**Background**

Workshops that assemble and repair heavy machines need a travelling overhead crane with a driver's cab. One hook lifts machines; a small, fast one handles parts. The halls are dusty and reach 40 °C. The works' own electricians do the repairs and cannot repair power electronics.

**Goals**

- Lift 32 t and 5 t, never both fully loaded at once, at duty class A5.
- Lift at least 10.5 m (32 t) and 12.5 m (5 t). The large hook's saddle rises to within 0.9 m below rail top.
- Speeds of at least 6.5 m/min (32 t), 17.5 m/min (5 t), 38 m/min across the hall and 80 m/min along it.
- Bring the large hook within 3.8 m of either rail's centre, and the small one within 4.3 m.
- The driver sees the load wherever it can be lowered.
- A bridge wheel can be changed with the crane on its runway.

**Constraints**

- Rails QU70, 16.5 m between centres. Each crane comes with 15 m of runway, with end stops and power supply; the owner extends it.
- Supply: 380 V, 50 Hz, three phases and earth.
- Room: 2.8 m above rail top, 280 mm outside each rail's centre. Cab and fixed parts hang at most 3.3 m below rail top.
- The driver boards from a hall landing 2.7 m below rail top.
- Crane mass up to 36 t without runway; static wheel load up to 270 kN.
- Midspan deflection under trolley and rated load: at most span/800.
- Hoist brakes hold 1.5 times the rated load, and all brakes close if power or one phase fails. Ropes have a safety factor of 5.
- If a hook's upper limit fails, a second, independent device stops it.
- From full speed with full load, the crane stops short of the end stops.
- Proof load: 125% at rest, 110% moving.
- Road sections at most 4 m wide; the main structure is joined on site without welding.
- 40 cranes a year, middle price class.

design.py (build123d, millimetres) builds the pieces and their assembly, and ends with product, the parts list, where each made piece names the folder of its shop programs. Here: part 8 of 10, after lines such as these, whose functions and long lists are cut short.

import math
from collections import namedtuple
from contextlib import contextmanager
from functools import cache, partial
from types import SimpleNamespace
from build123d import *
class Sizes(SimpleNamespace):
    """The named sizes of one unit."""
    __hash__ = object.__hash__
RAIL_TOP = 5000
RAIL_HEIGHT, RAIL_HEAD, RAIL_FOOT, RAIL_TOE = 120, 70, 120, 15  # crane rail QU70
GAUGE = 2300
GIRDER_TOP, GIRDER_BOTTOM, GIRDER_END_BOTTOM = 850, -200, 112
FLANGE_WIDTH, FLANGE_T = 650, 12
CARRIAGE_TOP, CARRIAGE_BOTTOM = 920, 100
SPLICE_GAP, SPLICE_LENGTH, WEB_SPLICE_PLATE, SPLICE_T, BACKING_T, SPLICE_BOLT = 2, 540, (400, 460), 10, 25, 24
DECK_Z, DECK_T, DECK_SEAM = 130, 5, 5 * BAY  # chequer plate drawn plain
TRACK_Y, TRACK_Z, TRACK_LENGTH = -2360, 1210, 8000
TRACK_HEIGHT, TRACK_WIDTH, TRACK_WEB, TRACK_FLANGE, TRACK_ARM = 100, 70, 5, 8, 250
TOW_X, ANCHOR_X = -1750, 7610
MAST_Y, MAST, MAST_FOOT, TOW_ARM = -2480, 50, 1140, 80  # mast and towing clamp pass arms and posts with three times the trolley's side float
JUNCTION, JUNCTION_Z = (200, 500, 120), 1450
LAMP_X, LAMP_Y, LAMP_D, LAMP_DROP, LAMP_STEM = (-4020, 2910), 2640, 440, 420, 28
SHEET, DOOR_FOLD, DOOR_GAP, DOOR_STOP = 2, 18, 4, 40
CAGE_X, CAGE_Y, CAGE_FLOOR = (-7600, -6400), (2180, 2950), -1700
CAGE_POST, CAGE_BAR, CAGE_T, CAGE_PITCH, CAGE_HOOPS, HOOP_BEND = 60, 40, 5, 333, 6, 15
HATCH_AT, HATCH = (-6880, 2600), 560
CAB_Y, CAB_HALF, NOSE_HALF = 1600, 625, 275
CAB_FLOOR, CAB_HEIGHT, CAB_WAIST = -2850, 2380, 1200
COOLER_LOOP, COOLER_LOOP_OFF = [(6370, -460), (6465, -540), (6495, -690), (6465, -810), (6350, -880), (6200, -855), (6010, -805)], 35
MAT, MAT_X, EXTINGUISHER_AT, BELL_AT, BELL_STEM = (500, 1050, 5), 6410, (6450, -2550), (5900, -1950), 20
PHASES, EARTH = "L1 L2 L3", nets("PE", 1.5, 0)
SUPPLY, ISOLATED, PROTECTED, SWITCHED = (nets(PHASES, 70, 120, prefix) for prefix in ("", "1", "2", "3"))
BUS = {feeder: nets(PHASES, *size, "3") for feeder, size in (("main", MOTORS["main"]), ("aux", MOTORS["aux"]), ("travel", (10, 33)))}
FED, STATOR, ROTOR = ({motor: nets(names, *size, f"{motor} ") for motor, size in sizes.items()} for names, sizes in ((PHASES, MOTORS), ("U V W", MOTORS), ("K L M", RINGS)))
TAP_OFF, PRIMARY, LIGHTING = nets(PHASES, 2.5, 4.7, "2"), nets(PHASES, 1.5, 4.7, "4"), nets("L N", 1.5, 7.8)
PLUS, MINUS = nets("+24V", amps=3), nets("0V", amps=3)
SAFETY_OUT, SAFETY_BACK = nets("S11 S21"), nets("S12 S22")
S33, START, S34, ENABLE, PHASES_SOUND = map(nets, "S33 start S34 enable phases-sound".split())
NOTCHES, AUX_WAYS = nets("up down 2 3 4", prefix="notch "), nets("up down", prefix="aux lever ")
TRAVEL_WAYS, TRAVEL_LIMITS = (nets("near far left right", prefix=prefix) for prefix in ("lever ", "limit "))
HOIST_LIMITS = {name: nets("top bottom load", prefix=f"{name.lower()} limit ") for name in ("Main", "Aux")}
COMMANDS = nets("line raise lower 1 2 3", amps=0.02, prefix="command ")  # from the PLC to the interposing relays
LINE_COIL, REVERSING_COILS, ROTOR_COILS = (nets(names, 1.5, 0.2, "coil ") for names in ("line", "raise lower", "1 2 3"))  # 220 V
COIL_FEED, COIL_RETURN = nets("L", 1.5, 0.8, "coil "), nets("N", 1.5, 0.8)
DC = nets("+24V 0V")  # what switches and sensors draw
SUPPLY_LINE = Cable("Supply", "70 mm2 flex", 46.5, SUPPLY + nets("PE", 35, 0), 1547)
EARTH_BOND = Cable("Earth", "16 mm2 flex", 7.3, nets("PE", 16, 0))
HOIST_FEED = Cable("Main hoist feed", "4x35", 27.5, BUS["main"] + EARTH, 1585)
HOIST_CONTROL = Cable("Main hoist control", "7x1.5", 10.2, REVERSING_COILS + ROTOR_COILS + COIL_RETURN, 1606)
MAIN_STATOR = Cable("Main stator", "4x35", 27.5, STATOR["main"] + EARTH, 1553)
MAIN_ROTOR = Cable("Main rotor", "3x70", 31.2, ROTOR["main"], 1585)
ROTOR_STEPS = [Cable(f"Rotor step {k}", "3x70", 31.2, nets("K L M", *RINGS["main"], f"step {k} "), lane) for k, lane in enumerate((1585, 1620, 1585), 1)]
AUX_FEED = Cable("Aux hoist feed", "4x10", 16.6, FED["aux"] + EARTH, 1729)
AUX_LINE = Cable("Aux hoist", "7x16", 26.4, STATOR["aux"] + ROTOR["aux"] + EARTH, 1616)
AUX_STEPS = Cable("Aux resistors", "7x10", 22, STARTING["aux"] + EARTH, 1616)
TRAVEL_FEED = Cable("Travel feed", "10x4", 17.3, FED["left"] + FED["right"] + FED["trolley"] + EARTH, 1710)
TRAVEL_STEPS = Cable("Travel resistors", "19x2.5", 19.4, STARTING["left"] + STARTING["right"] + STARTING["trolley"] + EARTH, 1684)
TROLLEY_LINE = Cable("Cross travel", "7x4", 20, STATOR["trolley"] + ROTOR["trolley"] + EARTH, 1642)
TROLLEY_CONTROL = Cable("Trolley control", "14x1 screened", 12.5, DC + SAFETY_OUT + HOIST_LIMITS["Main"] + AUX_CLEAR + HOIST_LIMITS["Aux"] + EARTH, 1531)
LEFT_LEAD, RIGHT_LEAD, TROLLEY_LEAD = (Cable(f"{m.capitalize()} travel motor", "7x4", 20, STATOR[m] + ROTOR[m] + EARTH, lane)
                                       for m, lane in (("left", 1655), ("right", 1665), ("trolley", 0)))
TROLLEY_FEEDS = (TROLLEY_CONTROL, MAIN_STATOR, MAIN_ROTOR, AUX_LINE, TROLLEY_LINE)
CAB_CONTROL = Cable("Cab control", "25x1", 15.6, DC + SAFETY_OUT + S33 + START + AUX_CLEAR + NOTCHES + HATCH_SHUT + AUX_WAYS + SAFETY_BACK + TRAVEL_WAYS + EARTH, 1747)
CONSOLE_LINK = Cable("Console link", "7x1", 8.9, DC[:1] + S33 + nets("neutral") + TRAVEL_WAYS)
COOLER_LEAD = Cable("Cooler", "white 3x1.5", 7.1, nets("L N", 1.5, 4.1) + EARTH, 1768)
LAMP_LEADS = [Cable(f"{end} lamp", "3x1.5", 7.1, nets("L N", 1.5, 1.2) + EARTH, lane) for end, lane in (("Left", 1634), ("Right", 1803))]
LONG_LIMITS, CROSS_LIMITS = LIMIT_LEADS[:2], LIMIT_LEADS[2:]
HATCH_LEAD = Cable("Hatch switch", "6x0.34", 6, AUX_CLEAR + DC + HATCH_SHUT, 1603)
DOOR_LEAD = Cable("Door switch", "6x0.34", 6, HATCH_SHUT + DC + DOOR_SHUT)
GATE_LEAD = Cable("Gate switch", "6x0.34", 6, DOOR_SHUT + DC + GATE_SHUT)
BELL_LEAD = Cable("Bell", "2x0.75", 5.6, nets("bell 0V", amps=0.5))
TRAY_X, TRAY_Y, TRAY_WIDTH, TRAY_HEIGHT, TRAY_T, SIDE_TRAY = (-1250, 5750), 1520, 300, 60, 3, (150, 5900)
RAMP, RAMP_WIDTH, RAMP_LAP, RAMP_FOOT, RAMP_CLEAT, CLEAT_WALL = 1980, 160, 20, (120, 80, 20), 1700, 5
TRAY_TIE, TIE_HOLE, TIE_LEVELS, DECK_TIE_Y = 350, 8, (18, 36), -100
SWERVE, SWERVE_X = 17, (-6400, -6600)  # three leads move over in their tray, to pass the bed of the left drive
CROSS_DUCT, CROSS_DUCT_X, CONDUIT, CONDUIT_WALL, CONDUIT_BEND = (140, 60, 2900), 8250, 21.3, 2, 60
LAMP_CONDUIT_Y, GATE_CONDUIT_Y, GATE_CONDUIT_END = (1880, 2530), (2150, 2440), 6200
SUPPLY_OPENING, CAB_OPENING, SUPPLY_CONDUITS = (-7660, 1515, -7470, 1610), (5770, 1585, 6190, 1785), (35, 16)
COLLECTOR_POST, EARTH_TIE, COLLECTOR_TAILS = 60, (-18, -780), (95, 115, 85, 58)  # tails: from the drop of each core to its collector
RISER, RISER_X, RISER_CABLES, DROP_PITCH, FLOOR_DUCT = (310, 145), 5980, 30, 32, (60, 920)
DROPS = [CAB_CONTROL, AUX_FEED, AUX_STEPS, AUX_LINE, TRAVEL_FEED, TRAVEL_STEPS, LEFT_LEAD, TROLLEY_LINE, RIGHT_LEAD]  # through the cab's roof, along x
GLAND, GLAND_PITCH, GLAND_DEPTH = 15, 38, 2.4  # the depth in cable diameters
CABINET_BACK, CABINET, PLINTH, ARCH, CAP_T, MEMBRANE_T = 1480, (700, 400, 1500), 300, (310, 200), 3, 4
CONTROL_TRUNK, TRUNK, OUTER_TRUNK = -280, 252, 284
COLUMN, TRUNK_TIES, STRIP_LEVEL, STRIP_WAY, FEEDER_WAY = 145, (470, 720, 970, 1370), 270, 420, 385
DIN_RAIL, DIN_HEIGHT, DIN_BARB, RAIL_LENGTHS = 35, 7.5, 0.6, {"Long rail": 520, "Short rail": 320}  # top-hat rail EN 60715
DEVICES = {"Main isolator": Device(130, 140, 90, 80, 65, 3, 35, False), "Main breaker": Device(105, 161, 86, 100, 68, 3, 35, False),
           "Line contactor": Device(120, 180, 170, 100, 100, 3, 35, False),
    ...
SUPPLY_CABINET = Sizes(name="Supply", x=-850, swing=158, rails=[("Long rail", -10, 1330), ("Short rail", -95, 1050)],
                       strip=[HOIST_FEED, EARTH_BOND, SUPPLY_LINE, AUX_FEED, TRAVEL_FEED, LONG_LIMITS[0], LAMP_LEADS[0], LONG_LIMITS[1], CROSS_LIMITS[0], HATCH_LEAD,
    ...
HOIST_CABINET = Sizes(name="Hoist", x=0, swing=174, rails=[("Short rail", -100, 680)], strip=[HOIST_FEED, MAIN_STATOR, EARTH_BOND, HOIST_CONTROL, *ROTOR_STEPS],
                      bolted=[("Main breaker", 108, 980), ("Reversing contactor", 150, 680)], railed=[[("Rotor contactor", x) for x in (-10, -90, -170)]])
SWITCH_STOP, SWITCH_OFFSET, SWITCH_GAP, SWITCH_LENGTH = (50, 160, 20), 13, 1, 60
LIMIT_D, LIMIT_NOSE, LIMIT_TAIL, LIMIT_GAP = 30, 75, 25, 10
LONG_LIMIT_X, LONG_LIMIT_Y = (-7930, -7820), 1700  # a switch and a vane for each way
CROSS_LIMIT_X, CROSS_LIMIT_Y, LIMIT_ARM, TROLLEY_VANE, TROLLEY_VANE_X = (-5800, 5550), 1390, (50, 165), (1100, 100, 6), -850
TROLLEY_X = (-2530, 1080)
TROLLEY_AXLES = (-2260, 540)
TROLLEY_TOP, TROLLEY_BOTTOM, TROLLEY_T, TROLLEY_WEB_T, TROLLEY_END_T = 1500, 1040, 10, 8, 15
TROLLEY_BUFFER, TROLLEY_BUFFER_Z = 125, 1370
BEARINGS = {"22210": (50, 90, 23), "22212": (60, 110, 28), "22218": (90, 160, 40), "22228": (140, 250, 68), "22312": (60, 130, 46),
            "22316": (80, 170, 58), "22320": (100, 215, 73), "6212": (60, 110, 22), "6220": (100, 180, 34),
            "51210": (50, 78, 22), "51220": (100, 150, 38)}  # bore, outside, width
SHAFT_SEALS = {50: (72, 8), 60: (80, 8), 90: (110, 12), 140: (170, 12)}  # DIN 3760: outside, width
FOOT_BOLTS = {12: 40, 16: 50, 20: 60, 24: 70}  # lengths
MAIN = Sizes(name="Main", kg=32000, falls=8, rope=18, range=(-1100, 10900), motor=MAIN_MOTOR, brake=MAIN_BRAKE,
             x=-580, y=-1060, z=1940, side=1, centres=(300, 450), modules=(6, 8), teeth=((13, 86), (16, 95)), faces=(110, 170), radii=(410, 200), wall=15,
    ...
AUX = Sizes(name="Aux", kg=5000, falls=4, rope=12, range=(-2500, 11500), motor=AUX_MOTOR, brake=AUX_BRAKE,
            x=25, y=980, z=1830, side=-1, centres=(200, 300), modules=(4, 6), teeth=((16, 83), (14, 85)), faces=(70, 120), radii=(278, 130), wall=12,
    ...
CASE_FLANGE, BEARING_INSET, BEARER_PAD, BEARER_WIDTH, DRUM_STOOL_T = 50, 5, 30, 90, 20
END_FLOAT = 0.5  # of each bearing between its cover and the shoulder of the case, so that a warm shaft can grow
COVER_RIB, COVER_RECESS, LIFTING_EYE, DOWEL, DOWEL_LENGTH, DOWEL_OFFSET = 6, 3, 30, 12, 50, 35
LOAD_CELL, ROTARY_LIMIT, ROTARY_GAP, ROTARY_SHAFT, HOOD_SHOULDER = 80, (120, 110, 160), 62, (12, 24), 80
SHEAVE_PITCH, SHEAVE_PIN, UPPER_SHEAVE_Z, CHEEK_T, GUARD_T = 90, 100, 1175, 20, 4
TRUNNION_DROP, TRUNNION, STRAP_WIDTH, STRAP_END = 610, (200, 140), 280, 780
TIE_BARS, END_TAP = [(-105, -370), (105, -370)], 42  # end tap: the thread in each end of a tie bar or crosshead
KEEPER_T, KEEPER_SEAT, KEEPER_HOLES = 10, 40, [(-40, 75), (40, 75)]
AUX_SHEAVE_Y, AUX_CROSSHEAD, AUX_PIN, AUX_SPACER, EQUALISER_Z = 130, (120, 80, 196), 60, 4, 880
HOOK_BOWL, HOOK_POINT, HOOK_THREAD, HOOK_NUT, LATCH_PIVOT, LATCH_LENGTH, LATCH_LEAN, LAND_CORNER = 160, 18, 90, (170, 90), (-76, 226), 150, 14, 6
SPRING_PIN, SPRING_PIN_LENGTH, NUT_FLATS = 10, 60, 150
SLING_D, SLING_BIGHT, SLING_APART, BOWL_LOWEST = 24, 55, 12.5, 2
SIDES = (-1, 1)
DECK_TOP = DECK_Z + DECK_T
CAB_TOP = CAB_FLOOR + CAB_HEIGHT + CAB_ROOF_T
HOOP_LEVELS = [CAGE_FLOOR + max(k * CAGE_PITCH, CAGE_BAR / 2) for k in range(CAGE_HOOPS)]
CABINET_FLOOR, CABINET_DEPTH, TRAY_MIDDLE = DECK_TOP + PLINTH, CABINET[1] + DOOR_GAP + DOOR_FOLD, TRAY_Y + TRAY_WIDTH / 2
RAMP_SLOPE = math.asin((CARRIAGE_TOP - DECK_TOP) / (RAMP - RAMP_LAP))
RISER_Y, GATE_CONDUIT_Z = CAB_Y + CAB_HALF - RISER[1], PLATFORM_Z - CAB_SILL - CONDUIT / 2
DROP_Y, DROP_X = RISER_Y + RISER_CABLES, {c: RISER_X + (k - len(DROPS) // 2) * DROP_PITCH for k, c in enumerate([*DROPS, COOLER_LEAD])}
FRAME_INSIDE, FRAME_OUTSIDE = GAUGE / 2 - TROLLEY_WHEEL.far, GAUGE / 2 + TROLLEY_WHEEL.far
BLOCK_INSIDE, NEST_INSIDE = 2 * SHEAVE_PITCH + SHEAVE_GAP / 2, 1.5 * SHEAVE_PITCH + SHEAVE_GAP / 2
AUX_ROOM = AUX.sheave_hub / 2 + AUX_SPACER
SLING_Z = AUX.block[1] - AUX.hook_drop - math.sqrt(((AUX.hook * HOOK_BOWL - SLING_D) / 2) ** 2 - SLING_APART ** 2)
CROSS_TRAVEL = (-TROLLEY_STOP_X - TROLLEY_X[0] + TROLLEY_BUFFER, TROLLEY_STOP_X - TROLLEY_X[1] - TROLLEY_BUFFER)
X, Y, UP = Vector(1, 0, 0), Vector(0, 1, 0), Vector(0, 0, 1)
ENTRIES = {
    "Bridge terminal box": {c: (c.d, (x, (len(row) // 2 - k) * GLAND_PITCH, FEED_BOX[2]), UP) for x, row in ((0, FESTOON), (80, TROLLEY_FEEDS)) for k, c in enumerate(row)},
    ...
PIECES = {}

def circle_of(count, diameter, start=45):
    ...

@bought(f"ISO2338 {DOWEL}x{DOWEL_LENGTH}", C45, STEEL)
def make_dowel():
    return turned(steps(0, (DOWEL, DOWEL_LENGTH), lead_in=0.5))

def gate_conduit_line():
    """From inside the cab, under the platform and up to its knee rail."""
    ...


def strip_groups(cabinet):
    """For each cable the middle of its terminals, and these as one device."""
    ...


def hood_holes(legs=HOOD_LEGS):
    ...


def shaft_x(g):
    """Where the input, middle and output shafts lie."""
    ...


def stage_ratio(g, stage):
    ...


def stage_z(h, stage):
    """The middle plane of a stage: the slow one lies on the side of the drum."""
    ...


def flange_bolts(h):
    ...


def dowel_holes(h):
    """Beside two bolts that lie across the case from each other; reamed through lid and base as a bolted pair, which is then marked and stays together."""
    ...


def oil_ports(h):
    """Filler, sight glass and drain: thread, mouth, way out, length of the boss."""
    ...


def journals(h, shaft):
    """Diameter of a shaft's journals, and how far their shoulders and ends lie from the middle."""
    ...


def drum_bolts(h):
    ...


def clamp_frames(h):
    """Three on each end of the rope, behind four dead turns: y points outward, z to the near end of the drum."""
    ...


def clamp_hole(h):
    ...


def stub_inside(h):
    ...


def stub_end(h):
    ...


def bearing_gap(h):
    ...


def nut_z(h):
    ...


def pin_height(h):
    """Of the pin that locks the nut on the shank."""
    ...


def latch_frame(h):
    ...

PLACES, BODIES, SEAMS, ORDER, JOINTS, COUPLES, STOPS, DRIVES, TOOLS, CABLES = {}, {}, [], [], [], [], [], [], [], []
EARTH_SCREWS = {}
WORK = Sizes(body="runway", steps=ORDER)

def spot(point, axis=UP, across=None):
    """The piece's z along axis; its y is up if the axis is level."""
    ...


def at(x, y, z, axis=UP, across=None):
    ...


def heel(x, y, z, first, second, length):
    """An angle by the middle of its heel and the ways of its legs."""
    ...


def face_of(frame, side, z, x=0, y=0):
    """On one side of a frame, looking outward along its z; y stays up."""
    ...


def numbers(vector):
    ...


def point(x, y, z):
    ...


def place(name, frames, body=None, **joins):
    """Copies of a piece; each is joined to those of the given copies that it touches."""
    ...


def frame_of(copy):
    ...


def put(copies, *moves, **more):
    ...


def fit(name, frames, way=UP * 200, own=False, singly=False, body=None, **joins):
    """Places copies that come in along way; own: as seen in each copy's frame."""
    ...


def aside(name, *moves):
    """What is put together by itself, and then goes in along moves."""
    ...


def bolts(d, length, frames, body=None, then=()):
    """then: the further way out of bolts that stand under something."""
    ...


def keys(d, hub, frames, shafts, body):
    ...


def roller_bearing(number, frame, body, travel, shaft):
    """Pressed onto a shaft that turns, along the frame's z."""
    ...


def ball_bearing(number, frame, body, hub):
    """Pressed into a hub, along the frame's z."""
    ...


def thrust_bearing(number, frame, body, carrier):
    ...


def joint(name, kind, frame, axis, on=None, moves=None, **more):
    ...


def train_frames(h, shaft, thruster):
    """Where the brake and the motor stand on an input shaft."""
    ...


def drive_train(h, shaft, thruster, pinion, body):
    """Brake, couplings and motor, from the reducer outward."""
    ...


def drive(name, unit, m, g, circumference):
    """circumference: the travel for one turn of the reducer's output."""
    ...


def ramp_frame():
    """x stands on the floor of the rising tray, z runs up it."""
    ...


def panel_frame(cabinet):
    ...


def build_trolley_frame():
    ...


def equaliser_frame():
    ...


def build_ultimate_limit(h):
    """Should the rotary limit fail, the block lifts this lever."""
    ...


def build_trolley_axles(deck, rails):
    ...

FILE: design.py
def close_bearing(name, frame, shaft):
    """shaft: the diameter of one that comes through the cover."""
    out = frame.z_axis.direction
    if not shaft:
        return fit(f"{name} cover", [frame], out * 300)
    outside, width = SHAFT_SEALS[shaft]
    PIECES[f"Shaft seal {shaft}"] = {"bought": f"rotary shaft seal {shaft} x {outside} x {width}, type A, nbr", "material": "rubber NBR", "finish": "black rubber"}
    with aside(f"{name.lower()} seal", out * 300):
        cover = fit(f"{name} seal cover", [frame])
        return fit(f"Shaft seal {shaft}", [face_of(frame, -1, -COVER_RECESS - width)], -out * 50, press=cover)


def build_hoist_reducer(h, frame, bodies):
    """The three shafts, with their wheels, bearings and covers, are brought into mesh and laid into the base together."""
    base = fit(f"{h.name} gear case base", [frame])
    fit("Dowel", [frame * spot((x, -DOWEL_LENGTH / 2, z), Y) for x, z in dowel_holes(h)], press=base)
    names = (("input pinion", None, "input"), ("middle pinion", "fast wheel", "middle"), ("output shaft", "slow wheel", "output"))
    shafts, wheels = {}, {}
    with aside(f"{h.name.lower()} gear train", UP * 900):
        for k in (2, 1, 0):
            (name, gear, cover), body, line = names[k], bodies[k], frame * Pos(shaft_x(h)[k], 0, 0)
            number, _, wheel_seat = h.shafts[k]
            shoulder = journals(h, k)[1]
            with aside(f"{body} set", frame.x_axis.direction * 500):
                shafts[k] = fit(f"{h.name} {name}", [line], body=body)
                if gear:
                    keys(wheel_seat, h.faces[k - 1], [line * Pos(0, 0, stage_z(h, k - 1))], shafts[k], body)
                    wheels[k] = fit(f"{h.name} {gear}", [line], SIDES[k - 1] * UP * 600, own=True, body=body, press=shafts[k])
                for s in SIDES:
                    if h.input_ring and not gear:
                        fit("Spacer ring", [face_of(line, s, shoulder - h.input_ring)], UP * 350, own=True, body=body)
                    roller_bearing(number, face_of(line, s, shoulder), body, 350, shafts[k])
                    close_bearing(f"{h.name} {cover}", face_of(line, s, shoulder + BEARINGS[number][2] + END_FLOAT / 2), BEARINGS[number][0] * (s > 0 and k != 1))
    for k in (1, 0):
        COUPLES.append({"follows": bodies[k], "drive": bodies[k + 1], "ratio": -stage_ratio(h, k), "between": shafts[k] + wheels[k + 1]})
    fit(f"{h.name} gear case lid", [frame], UP * 500)
    bolts(16, 50, [frame * spot((x, h.lip, z), Y) for x, z in flange_bolts(h)])
    for name, (_, mouth, out, _) in zip(("Filler breather", "Sight glass", "Drain plug"), oil_ports(h)):
        fit(name, [frame * spot(mouth, out)], UP * 150, own=True)
    keys(h.input_d, h.input_hub, [frame * Pos(shaft_x(h)[0], 0, h.input_end - h.input_hub / 2)], shafts[0], bodies[0])
    return shafts[0], shafts[2]


def build_drum(h, body, output):
    axis, p = h.side * Y, h.plummer
    middle, end = (at(h.x, y, h.z, axis) for y in (0, -h.side * h.drum_half))
    stub = fit(f"{h.name} drum axle", [middle * Pos(0, 0, h.drum_half)], body=body)
    discs = fit(f"{h.name} drum end disc", [middle * Pos(0, 0, h.drum_half - z) for z in (stub_inside(h), h.shell + 10)], axis * 700, body=body, weld=stub)
    shell = fit(f"{h.name} drum", [at(h.x, 0, h.z, -Y)], -axis * 400, body=body, weld=discs)
    for clamp in (frame_of(shell[0]) * frame for frame in clamp_frames(h)):
        fit(f"{h.name} rope clamp", [clamp], Y * 50, own=True, body=body)
        bolts(h.clamp_bolt, {12: 40, 16: 50}[h.clamp_bolt], [clamp * spot(clamp_hole(h), Y)], body)  # set with thread lock
    fit(f"{h.name} drum drive disc", [end], -axis * 100, body=body, weld=shell)
    put(place(f"{h.name} drum coupling", [end], body) + place(f"{h.name} coupling hub", [end], body, press=output), -axis * 200)
    bolts(h.drum_bolts[1], 2 * h.drum_flange, [face_of(end, -1, h.drum_flange, x, y) for x, y in drum_bolts(h)], body)
    housing = place(f"{h.name} plummer block", [at(h.x, h.plummer_y, h.z - p.height)])
    put(housing + place(f"{h.name} plummer sleeve", [at(h.x, h.plummer_y, h.z, axis)], body, press=stub), axis * 200)
    return shell


def build_hoist(h, deck):
    name, axis, p = h.name.lower(), h.side * Y, h.plummer
    frame, pedestal = (at(h.x, y, h.z, axis) for y in (h.y, h.plummer_y))
    lines = [frame * Pos(x, 0, 0) for x in shaft_x(h)]
    bodies = [joint(f"{name} {part}", "hinge", line, Y) for part, line in zip(("motor", "middle shaft", "drum"), lines)]
    under = deck
    if h is MAIN:
        under = fit("Main reducer riser", [frame * spot((h.feet[0] - 70, TROLLEY_TOP + BEARER_WIDTH / 2 - h.z, s * h.foot_holes), X) for s in SIDES], weld=deck)
    fit(f"{h.name} reducer pad", [frame * spot((0, -h.height - BEARER_PAD / 2, s * h.foot_holes), Y, X) for s in SIDES], weld=under)
    at_brake, at_motor = train_frames(h, lines[0], frame.x_axis.direction)
    for part, top, drop in (("brake", at_brake, h.brake.height), ("motor", at_motor, h.motor.height), ("drum", pedestal, p.height + LOAD_CELL)):
        fit(f"{h.name} {part} stool", [top * Pos(0, -drop, 0)], UP * 150, weld=deck)
    fit(f"{h.name} load limiter", [pedestal * Pos(0, -p.height, 0)], UP * 600, weld=[f"{h.name} drum stool-1"])
    with aside(f"{name} winch", UP * 1000):
        pinion, output = build_hoist_reducer(h, frame, bodies)
        with aside(f"{name} rope drum", axis * (h.output_hub + 50)):
            shell = build_drum(h, bodies[2], output)
    for s in SIDES:
        bolts(h.foot_bolt, FOOT_BOLTS[h.foot_bolt], [frame * spot((x, h.foot - h.height, s * h.foot_holes), Y) for x in h.feet], then=[axis * s * 50])
    bolts(p.bolt, FOOT_BOLTS[p.bolt], [pedestal * spot((s * p.span / 2, p.foot - p.height, 0), Y) for s in SIDES])
    switch = at(h.x, h.side * (h.drum_half + stub_end(h) + ROTARY_GAP), h.z, axis)
    link = fit("Limit coupling", [switch * Pos(0, 0, -ROTARY_GAP / 2)], axis * 400, body=bodies[2], clamp=[f"{h.name} drum axle-1"])
    put(place(f"{h.name} rotary limit", [switch], weld=deck) + place("Rotary limit shaft", [switch], bodies[2], clamp=link), axis * 400)
    turn = math.pi * (h.drum + h.rope) / (h.falls / 2)
    COUPLES.append({"follows": bodies[2], "drive": f"{name} hoist", "ratio": 360 / turn, "drum": shell[0], "cable": True})
    drive(f"{name} hoist", drive_train(h, lines[0], frame.x_axis.direction, pinion, bodies[0]), h.motor, h, turn)
    half, length = h.hood
    guard = at_motor * Pos(0, 0, -length / 2)
    fit(f"{h.name} shaft guard", [guard], UP * 800)
    bolts(8, 12, [guard * spot((x, TROLLEY_TOP + SHEET - h.z, 0), Y) for x in hood_holes((-half, half))], then=[UP * 1000])


def sheave_set(h, name, frame, body, *moves):
    """A sheave with its two bearings and the spacer between them."""
    with aside(f"{name} {len(PLACES.get(name, ())) + 1}", *moves):
        hub = fit(name, [frame], body=body)
        for s in SIDES:
            ball_bearing(h.sheave_bearing, face_of(frame, s, bearing_gap(h) / 2), body, hub)
            if s < 0:
                fit("Main bearing spacer" if h is MAIN else "Spacer ring", [frame * Pos(0, 0, -bearing_gap(h) / 2)], UP * 100, own=True)


def keepers(frame, inside, d=SHEAVE_PIN, sides=SIDES):
    for s in sides:
        plate_at = face_of(frame, s, inside + CHEEK_T + KEEPER_T / 2, 0, (d - SHEAVE_PIN) / 2)
        put(place("Keeper plate", [plate_at]), UP * 15, plate_at.z_axis.direction * 60, -UP * 500)
        bolts(12, 25, [plate_at * Pos(x, y, KEEPER_T / 2) for x, y in KEEPER_HOLES], then=[plate_at.z_axis.direction * 30, -UP * 500])


def build_upper_sheaves():
    """The middle sheave of the three and the small one of the auxiliary hoist only equalise, and hardly turn.
    All run so close under the frame that a slack rope can't leave its groove."""
    nest = at(MAIN.block[0], 0, UPPER_SHEAVE_Z, Y)
    for k in (-1, 0, 1):
        frame = nest * Pos(0, 0, k * SHEAVE_PITCH)
        sheave_set(MAIN, "Main sheave", frame, joint(f"upper sheave {(k + 3) // 2}" if k else "main equaliser", "hinge", frame, Y), -UP * 700)
    fit("Main sheave spacer", [nest * Pos(0, 0, k * SHEAVE_PITCH - NEST_INSIDE) for k in range(4)], -UP * 500)
    fit("Upper sheave pin", [nest], Y * 400)
    keepers(nest, NEST_INSIDE, sides=[1])
    frame = equaliser_frame()
    sheave_set(AUX, "Aux equaliser", frame, joint("aux equaliser", "hinge", frame, X), -UP * 300)
    fit("Spacer ring", [face_of(frame, s, AUX.sheave_hub / 2) for s in SIDES], -UP * 250)
    fit("Equaliser pin", [frame], X * 200)
    keepers(frame, AUX_ROOM, AUX_PIN, [1])


def build_trolley(rails):
    WORK.body = joint("cross travel", "slide", at(sum(TROLLEY_AXLES) / 2, 0, GIRDER_TOP + RAIL_HEIGHT), X, moves="trolley", range=list(CROSS_TRAVEL), lifts_off=True)
    with aside("trolley", UP * 1500):
        deck = build_trolley_frame()
        build_trolley_axles(deck, rails)
        for h in (AUX, MAIN):
            build_hoist(h, deck)
        build_upper_sheaves()
        for h in (MAIN, AUX):
            build_ultimate_limit(h)
        fit("Trolley buffer", [at(x, t * GAUGE / 2, TROLLEY_BUFFER_Z, s * X) for s, x in zip(SIDES, TROLLEY_X) for t in SIDES], UP * 50, own=True)
    arm = fit("Tow arm", [at(TOW_X, -FRAME_INSIDE, TROLLEY_TOP + TOW_ARM / 2, -Y)], weld=deck + [f"{h.name} ultimate conduit-1" for h in (MAIN, AUX)])
    mast = fit("Tow mast", [at(TOW_X, MAST_Y, MAST_FOOT)], -Y * 100, weld=arm)
    foot = fit("Track arm", [heel(TOW_X - MAST / 2 - 5, MAST_Y + (TRACK_ARM - MAST) / 2, MAST_FOOT - 5, X, UP, TRACK_ARM)], -UP * 100, weld=mast)
    fit("Cable end clamp", [at(TOW_X, TRACK_Y, MAST_FOOT - 5)], -UP * 100, weld=foot)
    fit("Trolley terminal box", [at(TOW_X, MAST_Y - MAST / 2, JUNCTION_Z, -Y)], -Y * 100, weld=mast)


# ---------------------------------------------------------------- hook blocks and ropes
def build_hook(h, carrier):
    name, frame = f"{h.name.lower()} hook", at(h.block[0], 0, h.block[1] - h.hook_drop)
    joint(f"{name} swivel", "hinge", frame, UP, carrier, name)
    forging = fit(f"{h.name} hook", [frame], -UP * 350, body=name)
    thrust_bearing(h.thrust, frame * Pos(0, 0, h.hook_drop + h.thrust_z), name, carrier)
    nut = fit(f"{h.name} hook nut", [frame * Pos(0, 0, nut_z(h))], body=name)
    fit("Spring pin", [frame * spot((0, -h.hook * NUT_FLATS / 2, nut_z(h) + pin_height(h)), -Y)], -Y * 200, body=name, press=nut + forging)
    pivot = frame * latch_frame(h)
    unit = place(f"{h.name} latch", [pivot], f"{name} latch") + place(f"{h.name} latch pin", [pivot], name, press=forging)
    put(unit[:1], -X * 32 * h.hook, Y * 120, turn={"at": numbers(pivot.position), "axis": numbers(-Y), "angle": 25})
    put(unit[1:], Y * 120)
    joint(f"{name} latch", "hinge", pivot, -Y, name, range=[0, 30], holds_by=unit)
    TOOLS.append({"on": forging[0], "at": numbers(frame.position - UP * h.hook * HOOK_BOWL / 2), "payload_kg": h.kg})
    return forging


def build_main_block():
    h, frame = MAIN, at(MAIN.block[0], 0, MAIN.block[1], -Y)
    cheeks = [frame * Pos(0, 0, s * (BLOCK_INSIDE + CHEEK_T / 2)) for s in SIDES]
    back = fit("Main block cheek", cheeks[:1])
    for name in ("Main rope guard", "Main guard cap"):
        fit(name, [frame], -Y * 100, weld=back)
    fit("Main block pin", [frame], -Y * 100)
    for k in range(5):
        fit("Main sheave spacer", [frame * Pos(0, 0, k * SHEAVE_PITCH - BLOCK_INSIDE)], -Y * 500)
        if k < 4:
            middle = frame * Pos(0, 0, (k - 1.5) * SHEAVE_PITCH)
            sheave_set(h, "Main sheave", middle, joint(f"main sheave {4 - k}", "hinge", middle, Y), -Y * 500)
    cross = frame * Pos(0, -TRUNNION_DROP, 0)
    with aside("main hook set", -Y * 500):
        fit("Main trunnion", [cross], body=joint("main trunnion", "hinge", cross, Y, range=[-15, 15], holds_by="load"))
        build_hook(h, "main trunnion")
    fit("Tie bar", [frame * Pos(x, y, 0) for x, y in TIE_BARS], -Y * 500)
    fit("Main block cheek", cheeks[1:], -Y * 100)
    bolts(16, 50, [face_of(frame, s, BLOCK_INSIDE + CHEEK_T, x, y) for s in SIDES for x, y in TIE_BARS])
    for pin in (frame, cross):
        keepers(pin, BLOCK_INSIDE)


def build_aux_block():
    h, frame = AUX, at(AUX.block[0], 0, AUX.block[1], Y)
    fit("Aux crosshead", [frame])
    build_hook(h, WORK.body)
    for k, s in enumerate(SIDES, 1):
        middle, way = face_of(frame, s, AUX_SHEAVE_Y), s * Y * 150
        with aside(f"aux guard {k}", way):
            disc = fit("Aux guard disc", [middle * Pos(0, 0, -AUX_ROOM - GUARD_T / 2)])
            for name in ("Aux rope guard", "Aux guard cap"):
                fit(name, [middle], way, weld=disc)
        fit("Spacer ring", [middle * Pos(0, 0, -AUX_ROOM)], way)
        sheave_set(h, "Aux sheave", middle, joint(f"aux sheave {k}", "hinge", middle, Y), way)
        for name, z in (("Spacer ring", h.sheave_hub / 2), ("Aux guard disc", AUX_ROOM + GUARD_T / 2), ("Aux end plate", AUX_ROOM + GUARD_T)):
            fit(name, [middle * Pos(0, 0, z)], way)
        bolts(16, 50, [middle * Pos(0, 0, AUX_ROOM + GUARD_T + 12)])


def rope_point(wheel, heading):
    """wheel: body, x, y, z, and its pitch radius, negative if the rope goes round it clockwise as seen from -y."""
    on, x, y, z, radius = wheel
    return [on, point(x + radius * math.sin(heading), y, z - radius * math.cos(heading)), numbers((math.cos(heading), 0, math.sin(heading)))]


def fall_heading(a, b):
    dx, dz = b[1] - a[1], b[3] - a[3]
    return math.atan2(dz, dx) - math.asin((b[4] - a[4]) / math.hypot(dx, dz))


def rope_half(h, side, wheels):
    """From its clamped end, through the grooves of the drum and round the sheaves, to the last wheel."""
    radius, turns = -(h.drum + h.rope) / 2, h.grooves - h.first_turn
    coil = [("trolley", h.x, side * (h.first_groove + (h.first_turn + k / 8) * h.pitch), h.z, radius) for k in range(8 * turns + 1)]
    headings = [fall_heading(a, b) for a, b in zip(coil[:1] + wheels, wheels)]
    through = [rope_point(turn, headings[0] + k * math.pi / 4) for k, turn in enumerate(coil)][::-1]
    through[0][0] = f"{h.name.lower()} drum"
    for wheel, first, last in zip(wheels, headings, headings[1:]):
        wrap = (last - first) % math.copysign(2 * math.pi, wheel[4])
        through += [rope_point(wheel, first + wrap * k / 4) for k in range(5)]
    return through + [rope_point(wheels[-1], headings[-1])]


def reeve(h):
    """Both ends of a rope wind on the drum, and its middle lies over the equaliser, under which the block hangs."""
    name, (x, z), r = h.name.lower(), h.block, h.sheave / 2
    body = f"{name} block"
    if h is MAIN:
        halves = [rope_half(h, s, [(body, x, s * 1.5 * SHEAVE_PITCH, z, -r), ("trolley", x, s * SHEAVE_PITCH, UPPER_SHEAVE_Z, -r),
                                   (body, x, s * SHEAVE_PITCH / 2, z, -r), ("trolley", x, 0, UPPER_SHEAVE_Z, s * r)]) for s in SIDES]
        middle, radius, across = Vector(x, 0, UPPER_SHEAVE_Z), r, X
    else:
        halves = [rope_half(h, s, [(body, x, s * AUX_SHEAVE_Y, z, -r), ("trolley", x - r, s * AUX_SHEAVE_Y, EQUALISER_Z, 0)]) for s in SIDES]
        middle, radius, across = Vector(x - r, 0, EQUALISER_Z), AUX_SHEAVE_Y, Y
    rise, crown, fall, tangent = [["trolley", point(*(middle + (across * u + UP * v) * radius)), numbers(UP * u - across * v)] for u, v in circle_of(8, 2)[:4]]
    mouth = [*halves[0][-2][1][:2], RAIL_TOP + z + h.guard / 4]
    for through in (halves[0][:-1] + [[body, mouth, numbers(UP)]], halves[1] + [rise, crown], [crown, fall, tangent, [body, mouth, numbers(-UP)]]):
        CABLES.append({"d": h.rope, "finish": "blackened steel", "through": through})
    return joint(f"{name} hoist", "cord", Pos(*crown[1]), -UP, "trolley", body, range=list(h.range))


def build_blocks():
    for h, build in ((MAIN, build_main_block), (AUX, build_aux_block)):
        WORK.body = reeve(h)
        with aside(WORK.body, -UP * 500):
            build()
    WORK.steps.append({"put": place("Rope sling", [at(AUX.block[0] + BOWL_LOWEST, 0, SLING_Z)], "aux hook", linked=["Aux hook-1"]), "in_place": "threaded"})


def hoisted(h, drop):
    """A block that has sunk by drop. Over each sheave runs that length of rope for every fall between it and the equaliser."""
    sheaves = {"main sheave": (3, 1, 1, 3), "upper sheave": (2, 2)} if h is MAIN else {"aux sheave": (1, 1)}
    return {f"{h.name.lower()} hoist": drop,
            **{f"{name} {k}": round(math.degrees(2 * falls * drop / h.sheave)) for name, row in sheaves.items() for k, falls in enumerate(row, 1)}}


# ---------------------------------------------------------------- wiring: ends, holds, and the harnesses that are made of them
HARNESSES = []


def corner(x, y, z):
    return Vector(x, y, z + RAIL_TOP)


def end_on(copy, by, frame, **more):
    """The wires leave along the frame's z, side by side along its x."""
    return {"on": copy, "by": by, "at": numbers(frame.position), "out": numbers(frame.z_axis.direction), "row": numbers(frame.x_axis.direction), **more}


def hold(copy, where, along, how="by"):
    return {how: copy, "at": numbers(where), "along": numbers(along)}


def gland_at(copy, label):
    _, where, out = ENTRIES[copy.rpartition("-")[0]][label]
    return frame_of(copy) * spot(where, out)


def out_of(copy, label="supply", way=1, by="screw"):
    """The terminals inside a unit, and the gland that grips their cable."""
    frame, d = gland_at(copy, label), ENTRIES[copy.rpartition("-")[0]][label][0]
    out = frame.z_axis.direction
    return [end_on(copy, by, frame * Pos(0, 0, -GLAND_DEPTH * d), pitch=2), hold(copy, frame.position + out * GLAND / 2, way * out)][::way]


def into(copy, label="supply"):
    return out_of(copy, label, -1)


def own_lead(copy, z):
    """Of a unit that comes with its cable, at the end of its axis."""
    return end_on(copy, "lead", face_of(frame_of(copy), math.copysign(1, z), abs(z)))


def colour(net, others):
    """The cores of small cables are coloured, those of large ones numbered."""
    if net.name == "PE":
        return "green-yellow"
    colours = ("brown", "blue", "black", "white") if {"N", "0V"} & {n.name for n in others} else ("brown", "black", "grey")
    return colours[others.index(net)] if len(others) < 5 else "black"


def free_length(start, points, goal):
    """Along a fair curve, less what the terminals take."""
    ways = [Vector(stop["along"]) if "along" in stop else s * Vector(stop["out"]) for stop, s in ((start, 1), (goal, -1))]
    curve = Edge.make_spline([Vector(start["at"]), *points, Vector(goal["at"])], ways)
    return round(curve.length - sum({"screw": 2, "ferrule": 5}.get(stop.get("by"), 0) for stop in (start, goal)), 1)


def lay(cables, first, *way, name=None):
    """One cable, or a list of them, from its first end over points and holds to its last. A run between two of these may name its duct or its length."""
    cables, holds, runs = cables if name else [cables], {}, []
    label, start, points, duct, length = "from", first, [], None, 0
    for step in way:
        if isinstance(step, Vector):
            points.append(step)
        elif isinstance(step, str):
            duct = step
        elif isinstance(step, int):
            length = step
        else:
            goal = "to" if step is way[-1] else f"hold {len(holds) + 1}"
            via = [label, 0 if duct else length or free_length(start, points, step), *map(numbers, points), goal]
            runs.append({"via": via, "dressed": True, "in": duct} if duct else via)
            holds.update({} if goal == "to" else {goal: step})
            label, start, points, duct, length = goal, step, [], None, 0
    pins = {(c, net): str(k) for k, (c, net) in enumerate(((c, net) for c in cables for net in c.nets), 1)}
    HARNESSES.append({"name": name or cables[0].name, "ends": {"from": first, "to": way[-1]}, "holds": holds, "runs": runs,
                      "cables": [{"kind": f"{c.kind} flexible cable", "d": c.d, "from": "from", "to": "to",
                                  "cores": [[net.name, pins[c, net], pins[c, net], colour(net, c.nets), net.amps] for net in c.nets]} for c in cables]})


def cabinet_harness(cabinet, name, ends, runs, wires):
    HARNESSES.append({"name": f"{cabinet.name} cabinet, {name}", "after": f"{cabinet.name} cabinet grommet-1", "ends": ends, "holds": {},
                      "runs": [{"via": via, "dressed": True} for via in runs], "wires": wires})
    return HARNESSES[-1]


def wire(net, start, end):
    shade = "green-yellow" if net.name == "PE" else "blue" if net.mm2 == 1 or net.name.endswith("N") else "black"
    return [net.name, start, end, f"{net.mm2} mm2 flex {shade}", net.amps]


def branch_out(harness, run, here, ways, radius, tied_to):
    """Carries a run of dressed wires on from here. ways: for each end the corners on the way to it; where a way goes straight on, it is tied."""
    ahead = min((way[0] for way in ways.values()), key=lambda p: (p - here).length)
    heading, holds, groups = (ahead - here).normalized(), harness["holds"], {}
    for end, way in ways.items():
        rest = way[1:] if way[0] == ahead else way
        groups.setdefault(tuple(numbers((rest[0] - ahead).normalized())) if rest else None, {})[end] = way
    onward, name = {end: way[1:] for end, way in ways.items()}, f"hold {len(holds) + 1}"
    if len(groups) == 1 and None not in groups and tuple(numbers(heading)) not in groups:
        return branch_out(harness, run + [numbers(ahead)], ahead, onward, radius, tied_to)
    harness["runs"].append({"via": run + (list(ways) if None in groups else [name]), "dressed": True})
    if len(groups) > 1:
        holds[name] = {"at": numbers(ahead - heading * radius), "along": numbers(heading)}
        for group in groups.values():
            branch_out(harness, [name, 0], ahead - heading * radius, group, radius, tied_to)
    elif None not in groups:
        holds[name] = hold(tied_to, ahead, heading, "tie")
        branch_out(harness, [name, 0], ahead, onward, radius, tied_to)


# ---------------------------------------------------------------- wiring inside the cabinets
def terminals(cabinet, copy, row_nets, x=0, device=None, side=1, **changes):
    """A row of terminals on top of a device (side 1) or under it (-1), in the frame of the mounting plate."""
    device = (device or DEVICES[copy.rpartition("-")[0]])._replace(**changes)
    where = (panel_frame(cabinet).inverse() * frame_of(copy)).position + Vector(x, side * device.height / 2, DIN_HEIGHT * device.railed + 0.6 * device.shoulder)
    end = end_on(copy, "ferrule", panel_frame(cabinet) * spot(where, side * Y, -X), pitch=device.pitch)
    return Sizes(name=f"{copy} {row_nets[0].name} {side:+} {where.X:.0f}", at=where, side=side, nets=row_nets, pitch=device.pitch, end=end)


def on_strip(cabinet, c, side, cores=None):
    """The terminals of a cable, or of its first cores."""
    x, device = strip_groups(cabinet)[c]
    row_nets = c.nets[:cores]
    return terminals(cabinet, f"{cabinet.name} terminal strip-1", row_nets, x + (len(c.nets) - len(row_nets)) * device.pitch / 2, device, side)


def links(cabinet, low, high):
    """A heavy wire for each phase, from one row straight up to the next."""
    panel, rise = panel_frame(cabinet), (high.at.Y - low.at.Y) / 4
    for k, net in enumerate(low.nets, -1):
        a, b = (panel * spot(row.at - X * k * row.pitch, row.side * Y) for row in (low, high))
        bends = [numbers((frame * Pos(0, 0, rise)).position) for frame in (a, b)]
        cabinet_harness(cabinet, f"link {net.name}", {"from": end_on(low.end["on"], "ferrule", a), "to": end_on(high.end["on"], "ferrule", b)},
                        [["from", 0, *bends, "to"]], [wire(net, "from.1", "to.1")])


def loom(cabinet, name, x, depth, levels, tied_at=TRUNK_TIES):
    """A trunk up the plate at x, with an arm at each level; the terminals of each net are joined one to the next."""
    panel, rows = panel_frame(cabinet), [(level, row) for level, level_rows in levels.items() for row in level_rows]

    def drop(level, row):
        return [Vector(row.at.X, level, depth), row.at + Y * 0.4 * (level - row.at.Y), row.at]

    def trunk(start, end):
        ties = sorted((y for y in tied_at if min(start, end) < y < max(start, end)), reverse=start > end)
        return [Vector(x, y, depth) for y in (start, *ties, end)] if start != end else []

    (top, root), pins = rows[0], {}
    for _, row in rows:
        for k, net in enumerate(row.nets, 1):
            pins.setdefault(next((known for known in pins if known[:2] == net[:2]), net), []).append(f"{row.name}.{k}")
    ways = {row.name: [(panel * Pos(p)).position for p in drop(top, root)[1::-1] + trunk(top, level) + drop(level, row)] for level, row in rows[1:]}
    wires = [wire(net, a, b) for net, ends in pins.items() for a, b in zip(ends, ends[1:])]
    harness = cabinet_harness(cabinet, name, {row.name: row.end for _, row in rows}, [], wires)
    radius = 25 if max(net.mm2 for net in pins) > 4 else 12
    branch_out(harness, [root.name, 0], Vector(root.end["at"]), ways, radius, f"{cabinet.name} mounting plate-1")


def earth_bond(cabinet):
    row, stud = on_strip(cabinet, EARTH_BOND, -1), EARTH_SCREWS[cabinet.name]
    bends = [numbers((frame_of(stud) * Pos(0, y, z)).position) for y, z in ((80, row.at.Z), (40, 5))]
    cabinet_harness(cabinet, "earth", {"from": row.end, "to": end_on(stud, "ring M6", frame_of(stud) * spot((0, 0, 0), Y, UP))},
                    [["from", 0, *bends, "to"]], [wire(*row.nets, "from.1", "to.1")])


def wire_supply_cabinet():
    cabinet = SUPPLY_CABINET
    top, under = (partial(terminals, cabinet, side=side) for side in (1, -1))
    links(cabinet, on_strip(cabinet, SUPPLY_LINE, 1, -1), under("Main isolator-1", SUPPLY))
    links(cabinet, top("Main isolator-1", ISOLATED), under("Main breaker-1", ISOLATED))
    links(cabinet, top("Main breaker-1", PROTECTED), under("Line contactor-1", PROTECTED))
    links(cabinet, top("Line contactor-1", SWITCHED), under("Distribution block-1", SWITCHED, pitch=35))
    breakers = {"aux": "Aux breaker-1", "left": "Travel breaker-1", "right": "Travel breaker-2", "trolley": "Travel breaker-3"}
    small, pitch = (BUS["aux"], BUS["travel"]), DEVICES["Distribution block"].pitch
    loom(cabinet, "bus", TRUNK, 12, {
        1465: [top("Distribution block-1", sum(zip(*small), ()), -1.5 * pitch), *(top(copy, small[motion != "aux"]) for motion, copy in breakers.items())]})
    loom(cabinet, "feeders", TRUNK, 12, {
        1220: [under(copy, FED[motion]) for motion, copy in breakers.items()],
        STRIP_WAY: [on_strip(cabinet, c, 1, -1) for c in (AUX_FEED, TRAVEL_FEED)]})
    loom(cabinet, "main hoist feeder", OUTER_TRUNK, 12, {1465: [top("Distribution block-1", BUS["main"], 3 * pitch)], FEEDER_WAY: [on_strip(cabinet, HOIST_FEED, 1, -1)]})
    coil = {"x": -48, "pitch": 6, "shoulder": 40}
    inputs = NOTCHES + AUX_WAYS + TRAVEL_WAYS + TRAVEL_LIMITS + HOIST_LIMITS["Main"] + HOIST_LIMITS["Aux"]
    loom(cabinet, "control", CONTROL_TRUNK, 11, {
        1465: [top("Phase relay-1", PRIMARY), top("Interposing relays-1", COIL_FEED + LINE_COIL + REVERSING_COILS + ROTOR_COILS)],
        1190: [top("Line contactor-1", LINE_COIL + LIGHTING[1:] + START + S34, **coil), top("Control breaker-1", TAP_OFF),
               top("Power supply-1", PLUS + MINUS), top("Safety relay-1", PHASES_SOUND + SAFETY_OUT + S33 + PLUS + LIGHTING[:1]), top("Logic controller-1", DC + inputs),
               under("Phase relay-1", PLUS + PHASES_SOUND), under("Interposing relays-1", MINUS + COMMANDS)],
        900: [under("Line contactor-1", TAP_OFF, **coil), under("Control breaker-1", PRIMARY), under("Power supply-1", LIGHTING + EARTH),
              under("Safety relay-1", MINUS + SAFETY_BACK + S34 + ENABLE + COIL_FEED), top("Transformer-1", PRIMARY[:2] + LIGHTING + EARTH),
              under("Logic controller-1", ENABLE + COMMANDS)],
        STRIP_WAY: [on_strip(cabinet, c, 1) for c in reversed(cabinet.strip) if max(net.mm2 for net in c.nets) < 4]}, TRUNK_TIES[:-1])
    earth_bond(cabinet)


def wire_hoist_cabinet():
    cabinet = HOIST_CABINET
    top, under = (partial(terminals, cabinet, side=side) for side in (1, -1))
    poles, coil = -1.5 * DEVICES["Reversing contactor"].pitch, {"pitch": 8, "shoulder": 40}
    loom(cabinet, "power", OUTER_TRUNK, 11, {1150: [top("Main breaker-2", BUS["main"])], FEEDER_WAY: [on_strip(cabinet, HOIST_FEED, 1, -1)]})
    links(cabinet, top("Reversing contactor-1", FED["main"], poles), under("Main breaker-2", FED["main"]))
    links(cabinet, on_strip(cabinet, MAIN_STATOR, 1, -1), under("Reversing contactor-1", STATOR["main"], poles))
    for k, c in enumerate(ROTOR_STEPS, 1):
        links(cabinet, on_strip(cabinet, c, 1), under(f"Rotor contactor-{k}", c.nets))
    loom(cabinet, "control", CONTROL_TRUNK, 4, {
        840: [top("Reversing contactor-1", REVERSING_COILS + COIL_RETURN, -poles, **coil),
              *(top(f"Rotor contactor-{k}", (net, *COIL_RETURN), **coil) for k, net in enumerate(ROTOR_COILS, 1))],
        STRIP_WAY: [on_strip(cabinet, HOIST_CONTROL, 1)]})
    earth_bond(cabinet)


# ---------------------------------------------------------------- cables on the bridge, each in its own lane of the trays
MAIN_TRAY, LEFT_TRAY, RISING_TRAY, RISER_DUCT = "Main cable tray-1", "Left cable tray-1", "Rising cable tray-1", "Riser duct-1"


def in_lane(c, x, lift=0):
    return corner(x, c.lane, DECK_TOP + TRAY_T + c.d / 2 + lift)


def from_cabinet(cabinet, c):
    """From its terminals through the floor into the tray."""
    x = cabinet.x - strip_groups(cabinet)[c][0]
    return [on_strip(cabinet, c, -1).end, hold(f"{cabinet.name} cabinet grommet-1", corner(x, c.lane, CABINET_FLOOR + MEMBRANE_T / 2), -UP), in_lane(c, x)]


def backward(way):
    return [{**step, "along": numbers(-Vector(step["along"]))} if isinstance(step, dict) and "along" in step else step for step in reversed(way)]


def round_bends(line):
    """Two points for each bend of a conduit."""
    return [p + (q - p).normalized() * 0.6 * CONDUIT_BEND for before, p, after in zip(line, line[1:], line[2:]) for q in (before, after)]


def from_bank(c):
    bank = next(f"{name}-1" for name, entries in ENTRIES.items() if "bank" in name and c in entries)
    return [*out_of(bank, c), in_lane(c, gland_at(bank, c).position.X)]


def from_console(c):
    """Up the riser, through the roof and the walkway."""
    x, floor = DROP_X[c], CAB_FLOOR + c.d / 2
    desk = "Hoist console-1" if c in ENTRIES["Hoist console"] else "Travel console-1"
    start = gland_at(desk, c).position
    way = [start + X * 150, Vector(RISER_X - RISER[0], DROP_Y, start.Z), Vector(x, DROP_Y, start.Z)] if c in ENTRIES["Hoist console"] else \
        [start + X * 80, corner(start.X + 200, start.Y, floor), corner(x, start.Y, floor), corner(x, DROP_Y, floor)]
    return [*out_of(desk, c), RISER_DUCT, *way, hold("Roof grommet-1", corner(x, DROP_Y, CAB_TOP + MEMBRANE_T / 2), UP),
            corner(x, DROP_Y, CAB_TOP + 130), corner(x, c.lane, DECK_Z - 150), in_lane(c, x)]


def on_ramp(c, along, lift=CLEAT_WALL):
    return (ramp_frame() * Pos(TRAY_T + lift + c.d / 2, TRAY_Y + RAMP_WIDTH / 2 - c.lane, along)).position

def ramp_corner(c, z):
    """Where the line of a cable up the ramp meets a level on which it lies."""
    return on_ramp(c, (z + RAIL_TOP + c.d / 2 - on_ramp(c, 0).Z) / math.sin(RAMP_SLOPE))


def to_feed_box(c):
    """Up the ramp, and over the end carriage to the near walkway."""
    floor, box = CARRIAGE_TOP + SPLICE_T + TRAY_T, gland_at("Bridge terminal box-1", c).position
    first, last = TROLLEY_FEEDS[0], TROLLEY_FEEDS[-1]
    x, z = CROSS_DUCT_X + c.lane - (first.lane - first.d / 2 + last.lane + last.d / 2) / 2, floor + c.d / 2
    return [ramp_corner(c, DECK_TOP + TRAY_T), hold("Tray cleat-1", on_ramp(c, RAMP_CLEAT), ramp_frame().z_axis.direction), "Cross duct-1",
            ramp_corner(c, floor), corner(x, c.lane, z), corner(x, box.Y, z), corner(box.X, box.Y, z + c.d), *into("Bridge terminal box-1", c)]


def wire_collectors():
    """Three phases and earth, as single cores in flexible conduit: under the walkway, along a hoop of the cage, and on to the collectors."""
    c, hoop, z = SUPPLY_LINE, f"Cage hoop-{CAGE_HOOPS - 1}", HOOP_LEVELS[-2]
    x, (strip, grommet, below) = CAGE_X[0] + CAGE_T - c.d / 2, from_cabinet(SUPPLY_CABINET, c)
    past_post = [below, in_lane(c, x - 2 * CAGE_T), *(corner(x - 2 * CAGE_T, y, z) for y in (c.lane, CAGE_Y[0] + CAGE_POST / 2))]
    tie = corner(x, CAGE_Y[0] + 2 * CAGE_POST, z)
    collectors = [f"Collector-{k + 1}" for k in range(len(c.nets))]
    heads = {net.name: end_on(copy, "screw", frame_of(copy) * spot((20, 10, 135), X)) for copy, net in zip(collectors, c.nets)}
    runs = [["hold 1", 0, *map(numbers, past_post), "hold 2"], ["hold 2", 0, "breakout"]]
    for (name, end), reach in zip(heads.items(), COLLECTOR_TAILS):
        head = Vector(end["at"])
        y = head.Y - reach
        runs.append(["breakout", 0, *map(numbers, ((x, y, tie.Z), (x, y, head.Z), (head.X, y, head.Z))), name])
    first, _, top, *rest = runs.pop()  # the long drop to the earth collector is tied to their post
    runs += [[first, 0, top, "hold 3"], ["hold 3", 0, *rest]]
    drop = hold("Collector post-1", corner(x + c.d / 4, sum(CAGE_Y) / 2 - COLLECTOR_POST / 2 - c.d / 4, EARTH_TIE[1]), -UP, "tie")
    runs = [{"via": via, "dressed": True, "cover": f"yellow conduit {SUPPLY_CONDUITS[k > 1]}"} for k, via in enumerate(runs)]
    HARNESSES.append({"name": c.name, "ends": {"strip": strip, **heads},
                      "holds": {"hold 1": grommet, "hold 2": hold(hoop, tie, Y, "tie"), "hold 3": drop, "breakout": {"at": numbers(tie + Y * 30), "along": numbers(Y)}},
                      "runs": [["strip", free_length(strip, [], grommet), "hold 1"], {**runs[0], "in": LEFT_TRAY}, *runs[1:]],
                      "wires": [wire(net, f"{net.name}.1", f"strip.{k}") for k, net in enumerate(c.nets, 1)]})


def wire_drives():
    for c in (HOIST_FEED, HOIST_CONTROL):
        lay(c, *from_cabinet(SUPPLY_CABINET, c), MAIN_TRAY, *backward(from_cabinet(HOIST_CABINET, c)))
    for c in ROTOR_STEPS[:-1]:
        lay(c, *from_cabinet(HOIST_CABINET, c), MAIN_TRAY, *backward(from_bank(c)))
    c = ROTOR_STEPS[-1]  # the shortest hangs in a bow over the first
    (*down, start), (end, *up) = from_cabinet(HOIST_CABINET, c), backward(from_bank(c))
    lay(c, *down, (start + end) / 2 + UP * 1.5 * c.d, *up)
    for c in (AUX_FEED, TRAVEL_FEED, CAB_CONTROL):
        lay(c, *from_cabinet(SUPPLY_CABINET, c), MAIN_TRAY, *backward(from_console(c)))
    for c in (AUX_STEPS, TRAVEL_STEPS):
        lay(c, *from_bank(c), MAIN_TRAY, *backward(from_console(c)))
    for cabinet, c in ((SUPPLY_CABINET, TROLLEY_CONTROL), (HOIST_CABINET, MAIN_STATOR)):
        lay(c, *from_cabinet(cabinet, c), MAIN_TRAY, *to_feed_box(c))
    lay(MAIN_ROTOR, *from_bank(MAIN_ROTOR), MAIN_TRAY, *to_feed_box(MAIN_ROTOR))
    for c in (AUX_LINE, TROLLEY_LINE):
        lay(c, *from_console(c), RISING_TRAY, *to_feed_box(c))
    c, entry = LEFT_LEAD, ("Travel motor-1", ("supply", -1))
    (x, _, z), tied = gland_at(*entry).position, sum(TIE_LEVELS) / 2 - TRAY_T - c.d / 2
    lay(c, *from_console(c), MAIN_TRAY, hold(LEFT_TRAY, in_lane(c, TRAY_X[0] - TRAY_TIE, tied), -X, "tie"), LEFT_TRAY, in_lane(c, x), Vector(x, c.lane, z), *into(*entry))
    c, entry = RIGHT_LEAD, ("Travel motor-2", ("supply", 1))
    mouth = gland_at(*entry).position
    lay(c, *from_console(c)[:-1], in_lane(c, DROP_X[c] + 70), hold(RISING_TRAY, on_ramp(c, TRAY_TIE, tied), ramp_frame().z_axis.direction, "tie"),
        RISING_TRAY, on_ramp(c, 600, tied), Vector(mouth.X, c.lane, mouth.Z + 95), mouth - Y * 55, *into(*entry))


def wire_walkway():
    """Lamps, travel limits and the switch of the hatch."""
    def past_bed(c, x):
        return [in_lane(c, SWERVE_X[0]), *(in_lane(c, u) - Y * SWERVE for u in (SWERVE_X[1], x))]

    over = TRAY_HEIGHT + 30
    for k, (c, x) in enumerate(zip(LAMP_LEADS, LAMP_X), 1):
        side, z = TRAY_Y + (TRAY_WIDTH if x > 0 else SIDE_TRAY[0]) + 35, DECK_TOP + CONDUIT / 2
        lay(c, *from_cabinet(SUPPLY_CABINET, c), MAIN_TRAY if x > 0 else LEFT_TRAY, in_lane(c, x), corner(x, c.lane, z + over), corner(x, side, z + over), corner(x, side, z),
            corner(x, LAMP_Y - 70, z), corner(x, LAMP_Y - 70, z + over), corner(x, LAMP_Y, z + over), *into(f"Lamp-{k}"))
    for k, (c, x) in enumerate(zip(LONG_LIMITS, LONG_LIMIT_X), 1):
        foot = in_lane(c, x) + Y * (LONG_LIMIT_Y - 55 - c.lane)
        lay(c, *from_cabinet(SUPPLY_CABINET, c), LEFT_TRAY, *past_bed(c, x), foot, foot + UP * 50, foot + UP * 50 + Y * 55, own_lead(f"Limit switch-{k}", LIMIT_TAIL))
    for k, (c, x) in enumerate(zip(CROSS_LIMITS, CROSS_LIMIT_X), 3):
        edge, top = (GAUGE + FLANGE_WIDTH) / 2 + 10, GIRDER_TOP + 10
        lay(c, *from_cabinet(SUPPLY_CABINET, c), MAIN_TRAY if x > 0 else LEFT_TRAY, in_lane(c, x), corner(x, c.lane, DECK_TOP + over), corner(x, edge, DECK_TOP + over),
            corner(x, edge, top), corner(x, CROSS_LIMIT_Y, top), own_lead(f"Limit switch-{k}", LIMIT_TAIL))
    c, x, y, z = HATCH_LEAD, SUPPLY_OPENING[2] - 30, CAGE_Y[0] + 1.5 * CAGE_T, HOOP_LEVELS[-2] + (CAGE_BAR + HATCH_LEAD.d) / 2
    switch = own_lead("Interlock switch-1", -SWITCH_LENGTH)
    lay(c, *from_cabinet(SUPPLY_CABINET, c), LEFT_TRAY, *past_bed(c, x), corner(x, c.lane - SWERVE, z), corner(x, y, z),
        *(hold(f"Cage hoop-{CAGE_HOOPS - 1}", corner(tie, y, z), X, "tie") for tie in (x + 160, HATCH_AT[0] - 200)), switch)


def wire_cab():
    c = CONSOLE_LINK
    start, end = (gland_at(f"{name} console-1", c).position for name in ("Hoist", "Travel"))
    x, floor = DROP_X[DROPS[0]], CAB_FLOOR + c.d / 2
    lay(c, *out_of("Hoist console-1", c), corner(x - 110, start.Y, floor), corner(x, start.Y - 110, floor), corner(x, end.Y + 80, floor), corner(x - 110, end.Y, floor),
        *into("Travel console-1", c))

    def to_console(c, y):
        """Out of the riser's side, from behind the heavy cables."""
        mouth = gland_at("Hoist console-1", c).position
        return [Vector(RISER_X - RISER[0] / 2 - 20, y, mouth.Z), mouth + X * 150, *into("Hoist console-1", c)]

    c, y = BELL_LEAD, DROP_Y + 65
    lay(c, own_lead("Alarm bell-1", -BELL_STEM), RISER_DUCT, corner(BELL_AT[0], y, BELL_AT[1]), Vector(BELL_AT[0], y, gland_at("Hoist console-1", c).position.Z), *to_console(c, y))
    c, duct, y = GATE_LEAD, "Gate cable duct-1", GATE_CONDUIT_Y[0]
    switch, line = own_lead("Interlock switch-2", -SWITCH_LENGTH), [frame_of(duct).position + Vector(p) for p in reversed(gate_conduit_line())]
    lay(c, switch, duct, Vector(switch["at"]) + X * 45, line[0] + UP * 40, *round_bends(line), *to_console(c, y))
    c = DOOR_LEAD
    lay(c, own_lead("Interlock switch-3", -SWITCH_LENGTH), hold(duct, corner(GATE_CONDUIT_END + 60, y, GATE_CONDUIT_Z + (CONDUIT + c.d) / 2), -X, "tie"), *to_console(c, y))
    c, wall, roof = COOLER_LEAD, CAB_Y - CAB_HALF, CAB_TOP + COOLER_LEAD.d / 2
    lay(c, *from_cabinet(SUPPLY_CABINET, c), MAIN_TRAY, in_lane(c, DROP_X[c]), corner(DROP_X[c], c.lane, roof), corner(COOLER_LOOP[0][0] - 80, wall + 30, roof),
        *(corner(x, wall - COOLER_LOOP_OFF, z) for x, z in COOLER_LOOP), *into("Cooler indoor unit-1"))
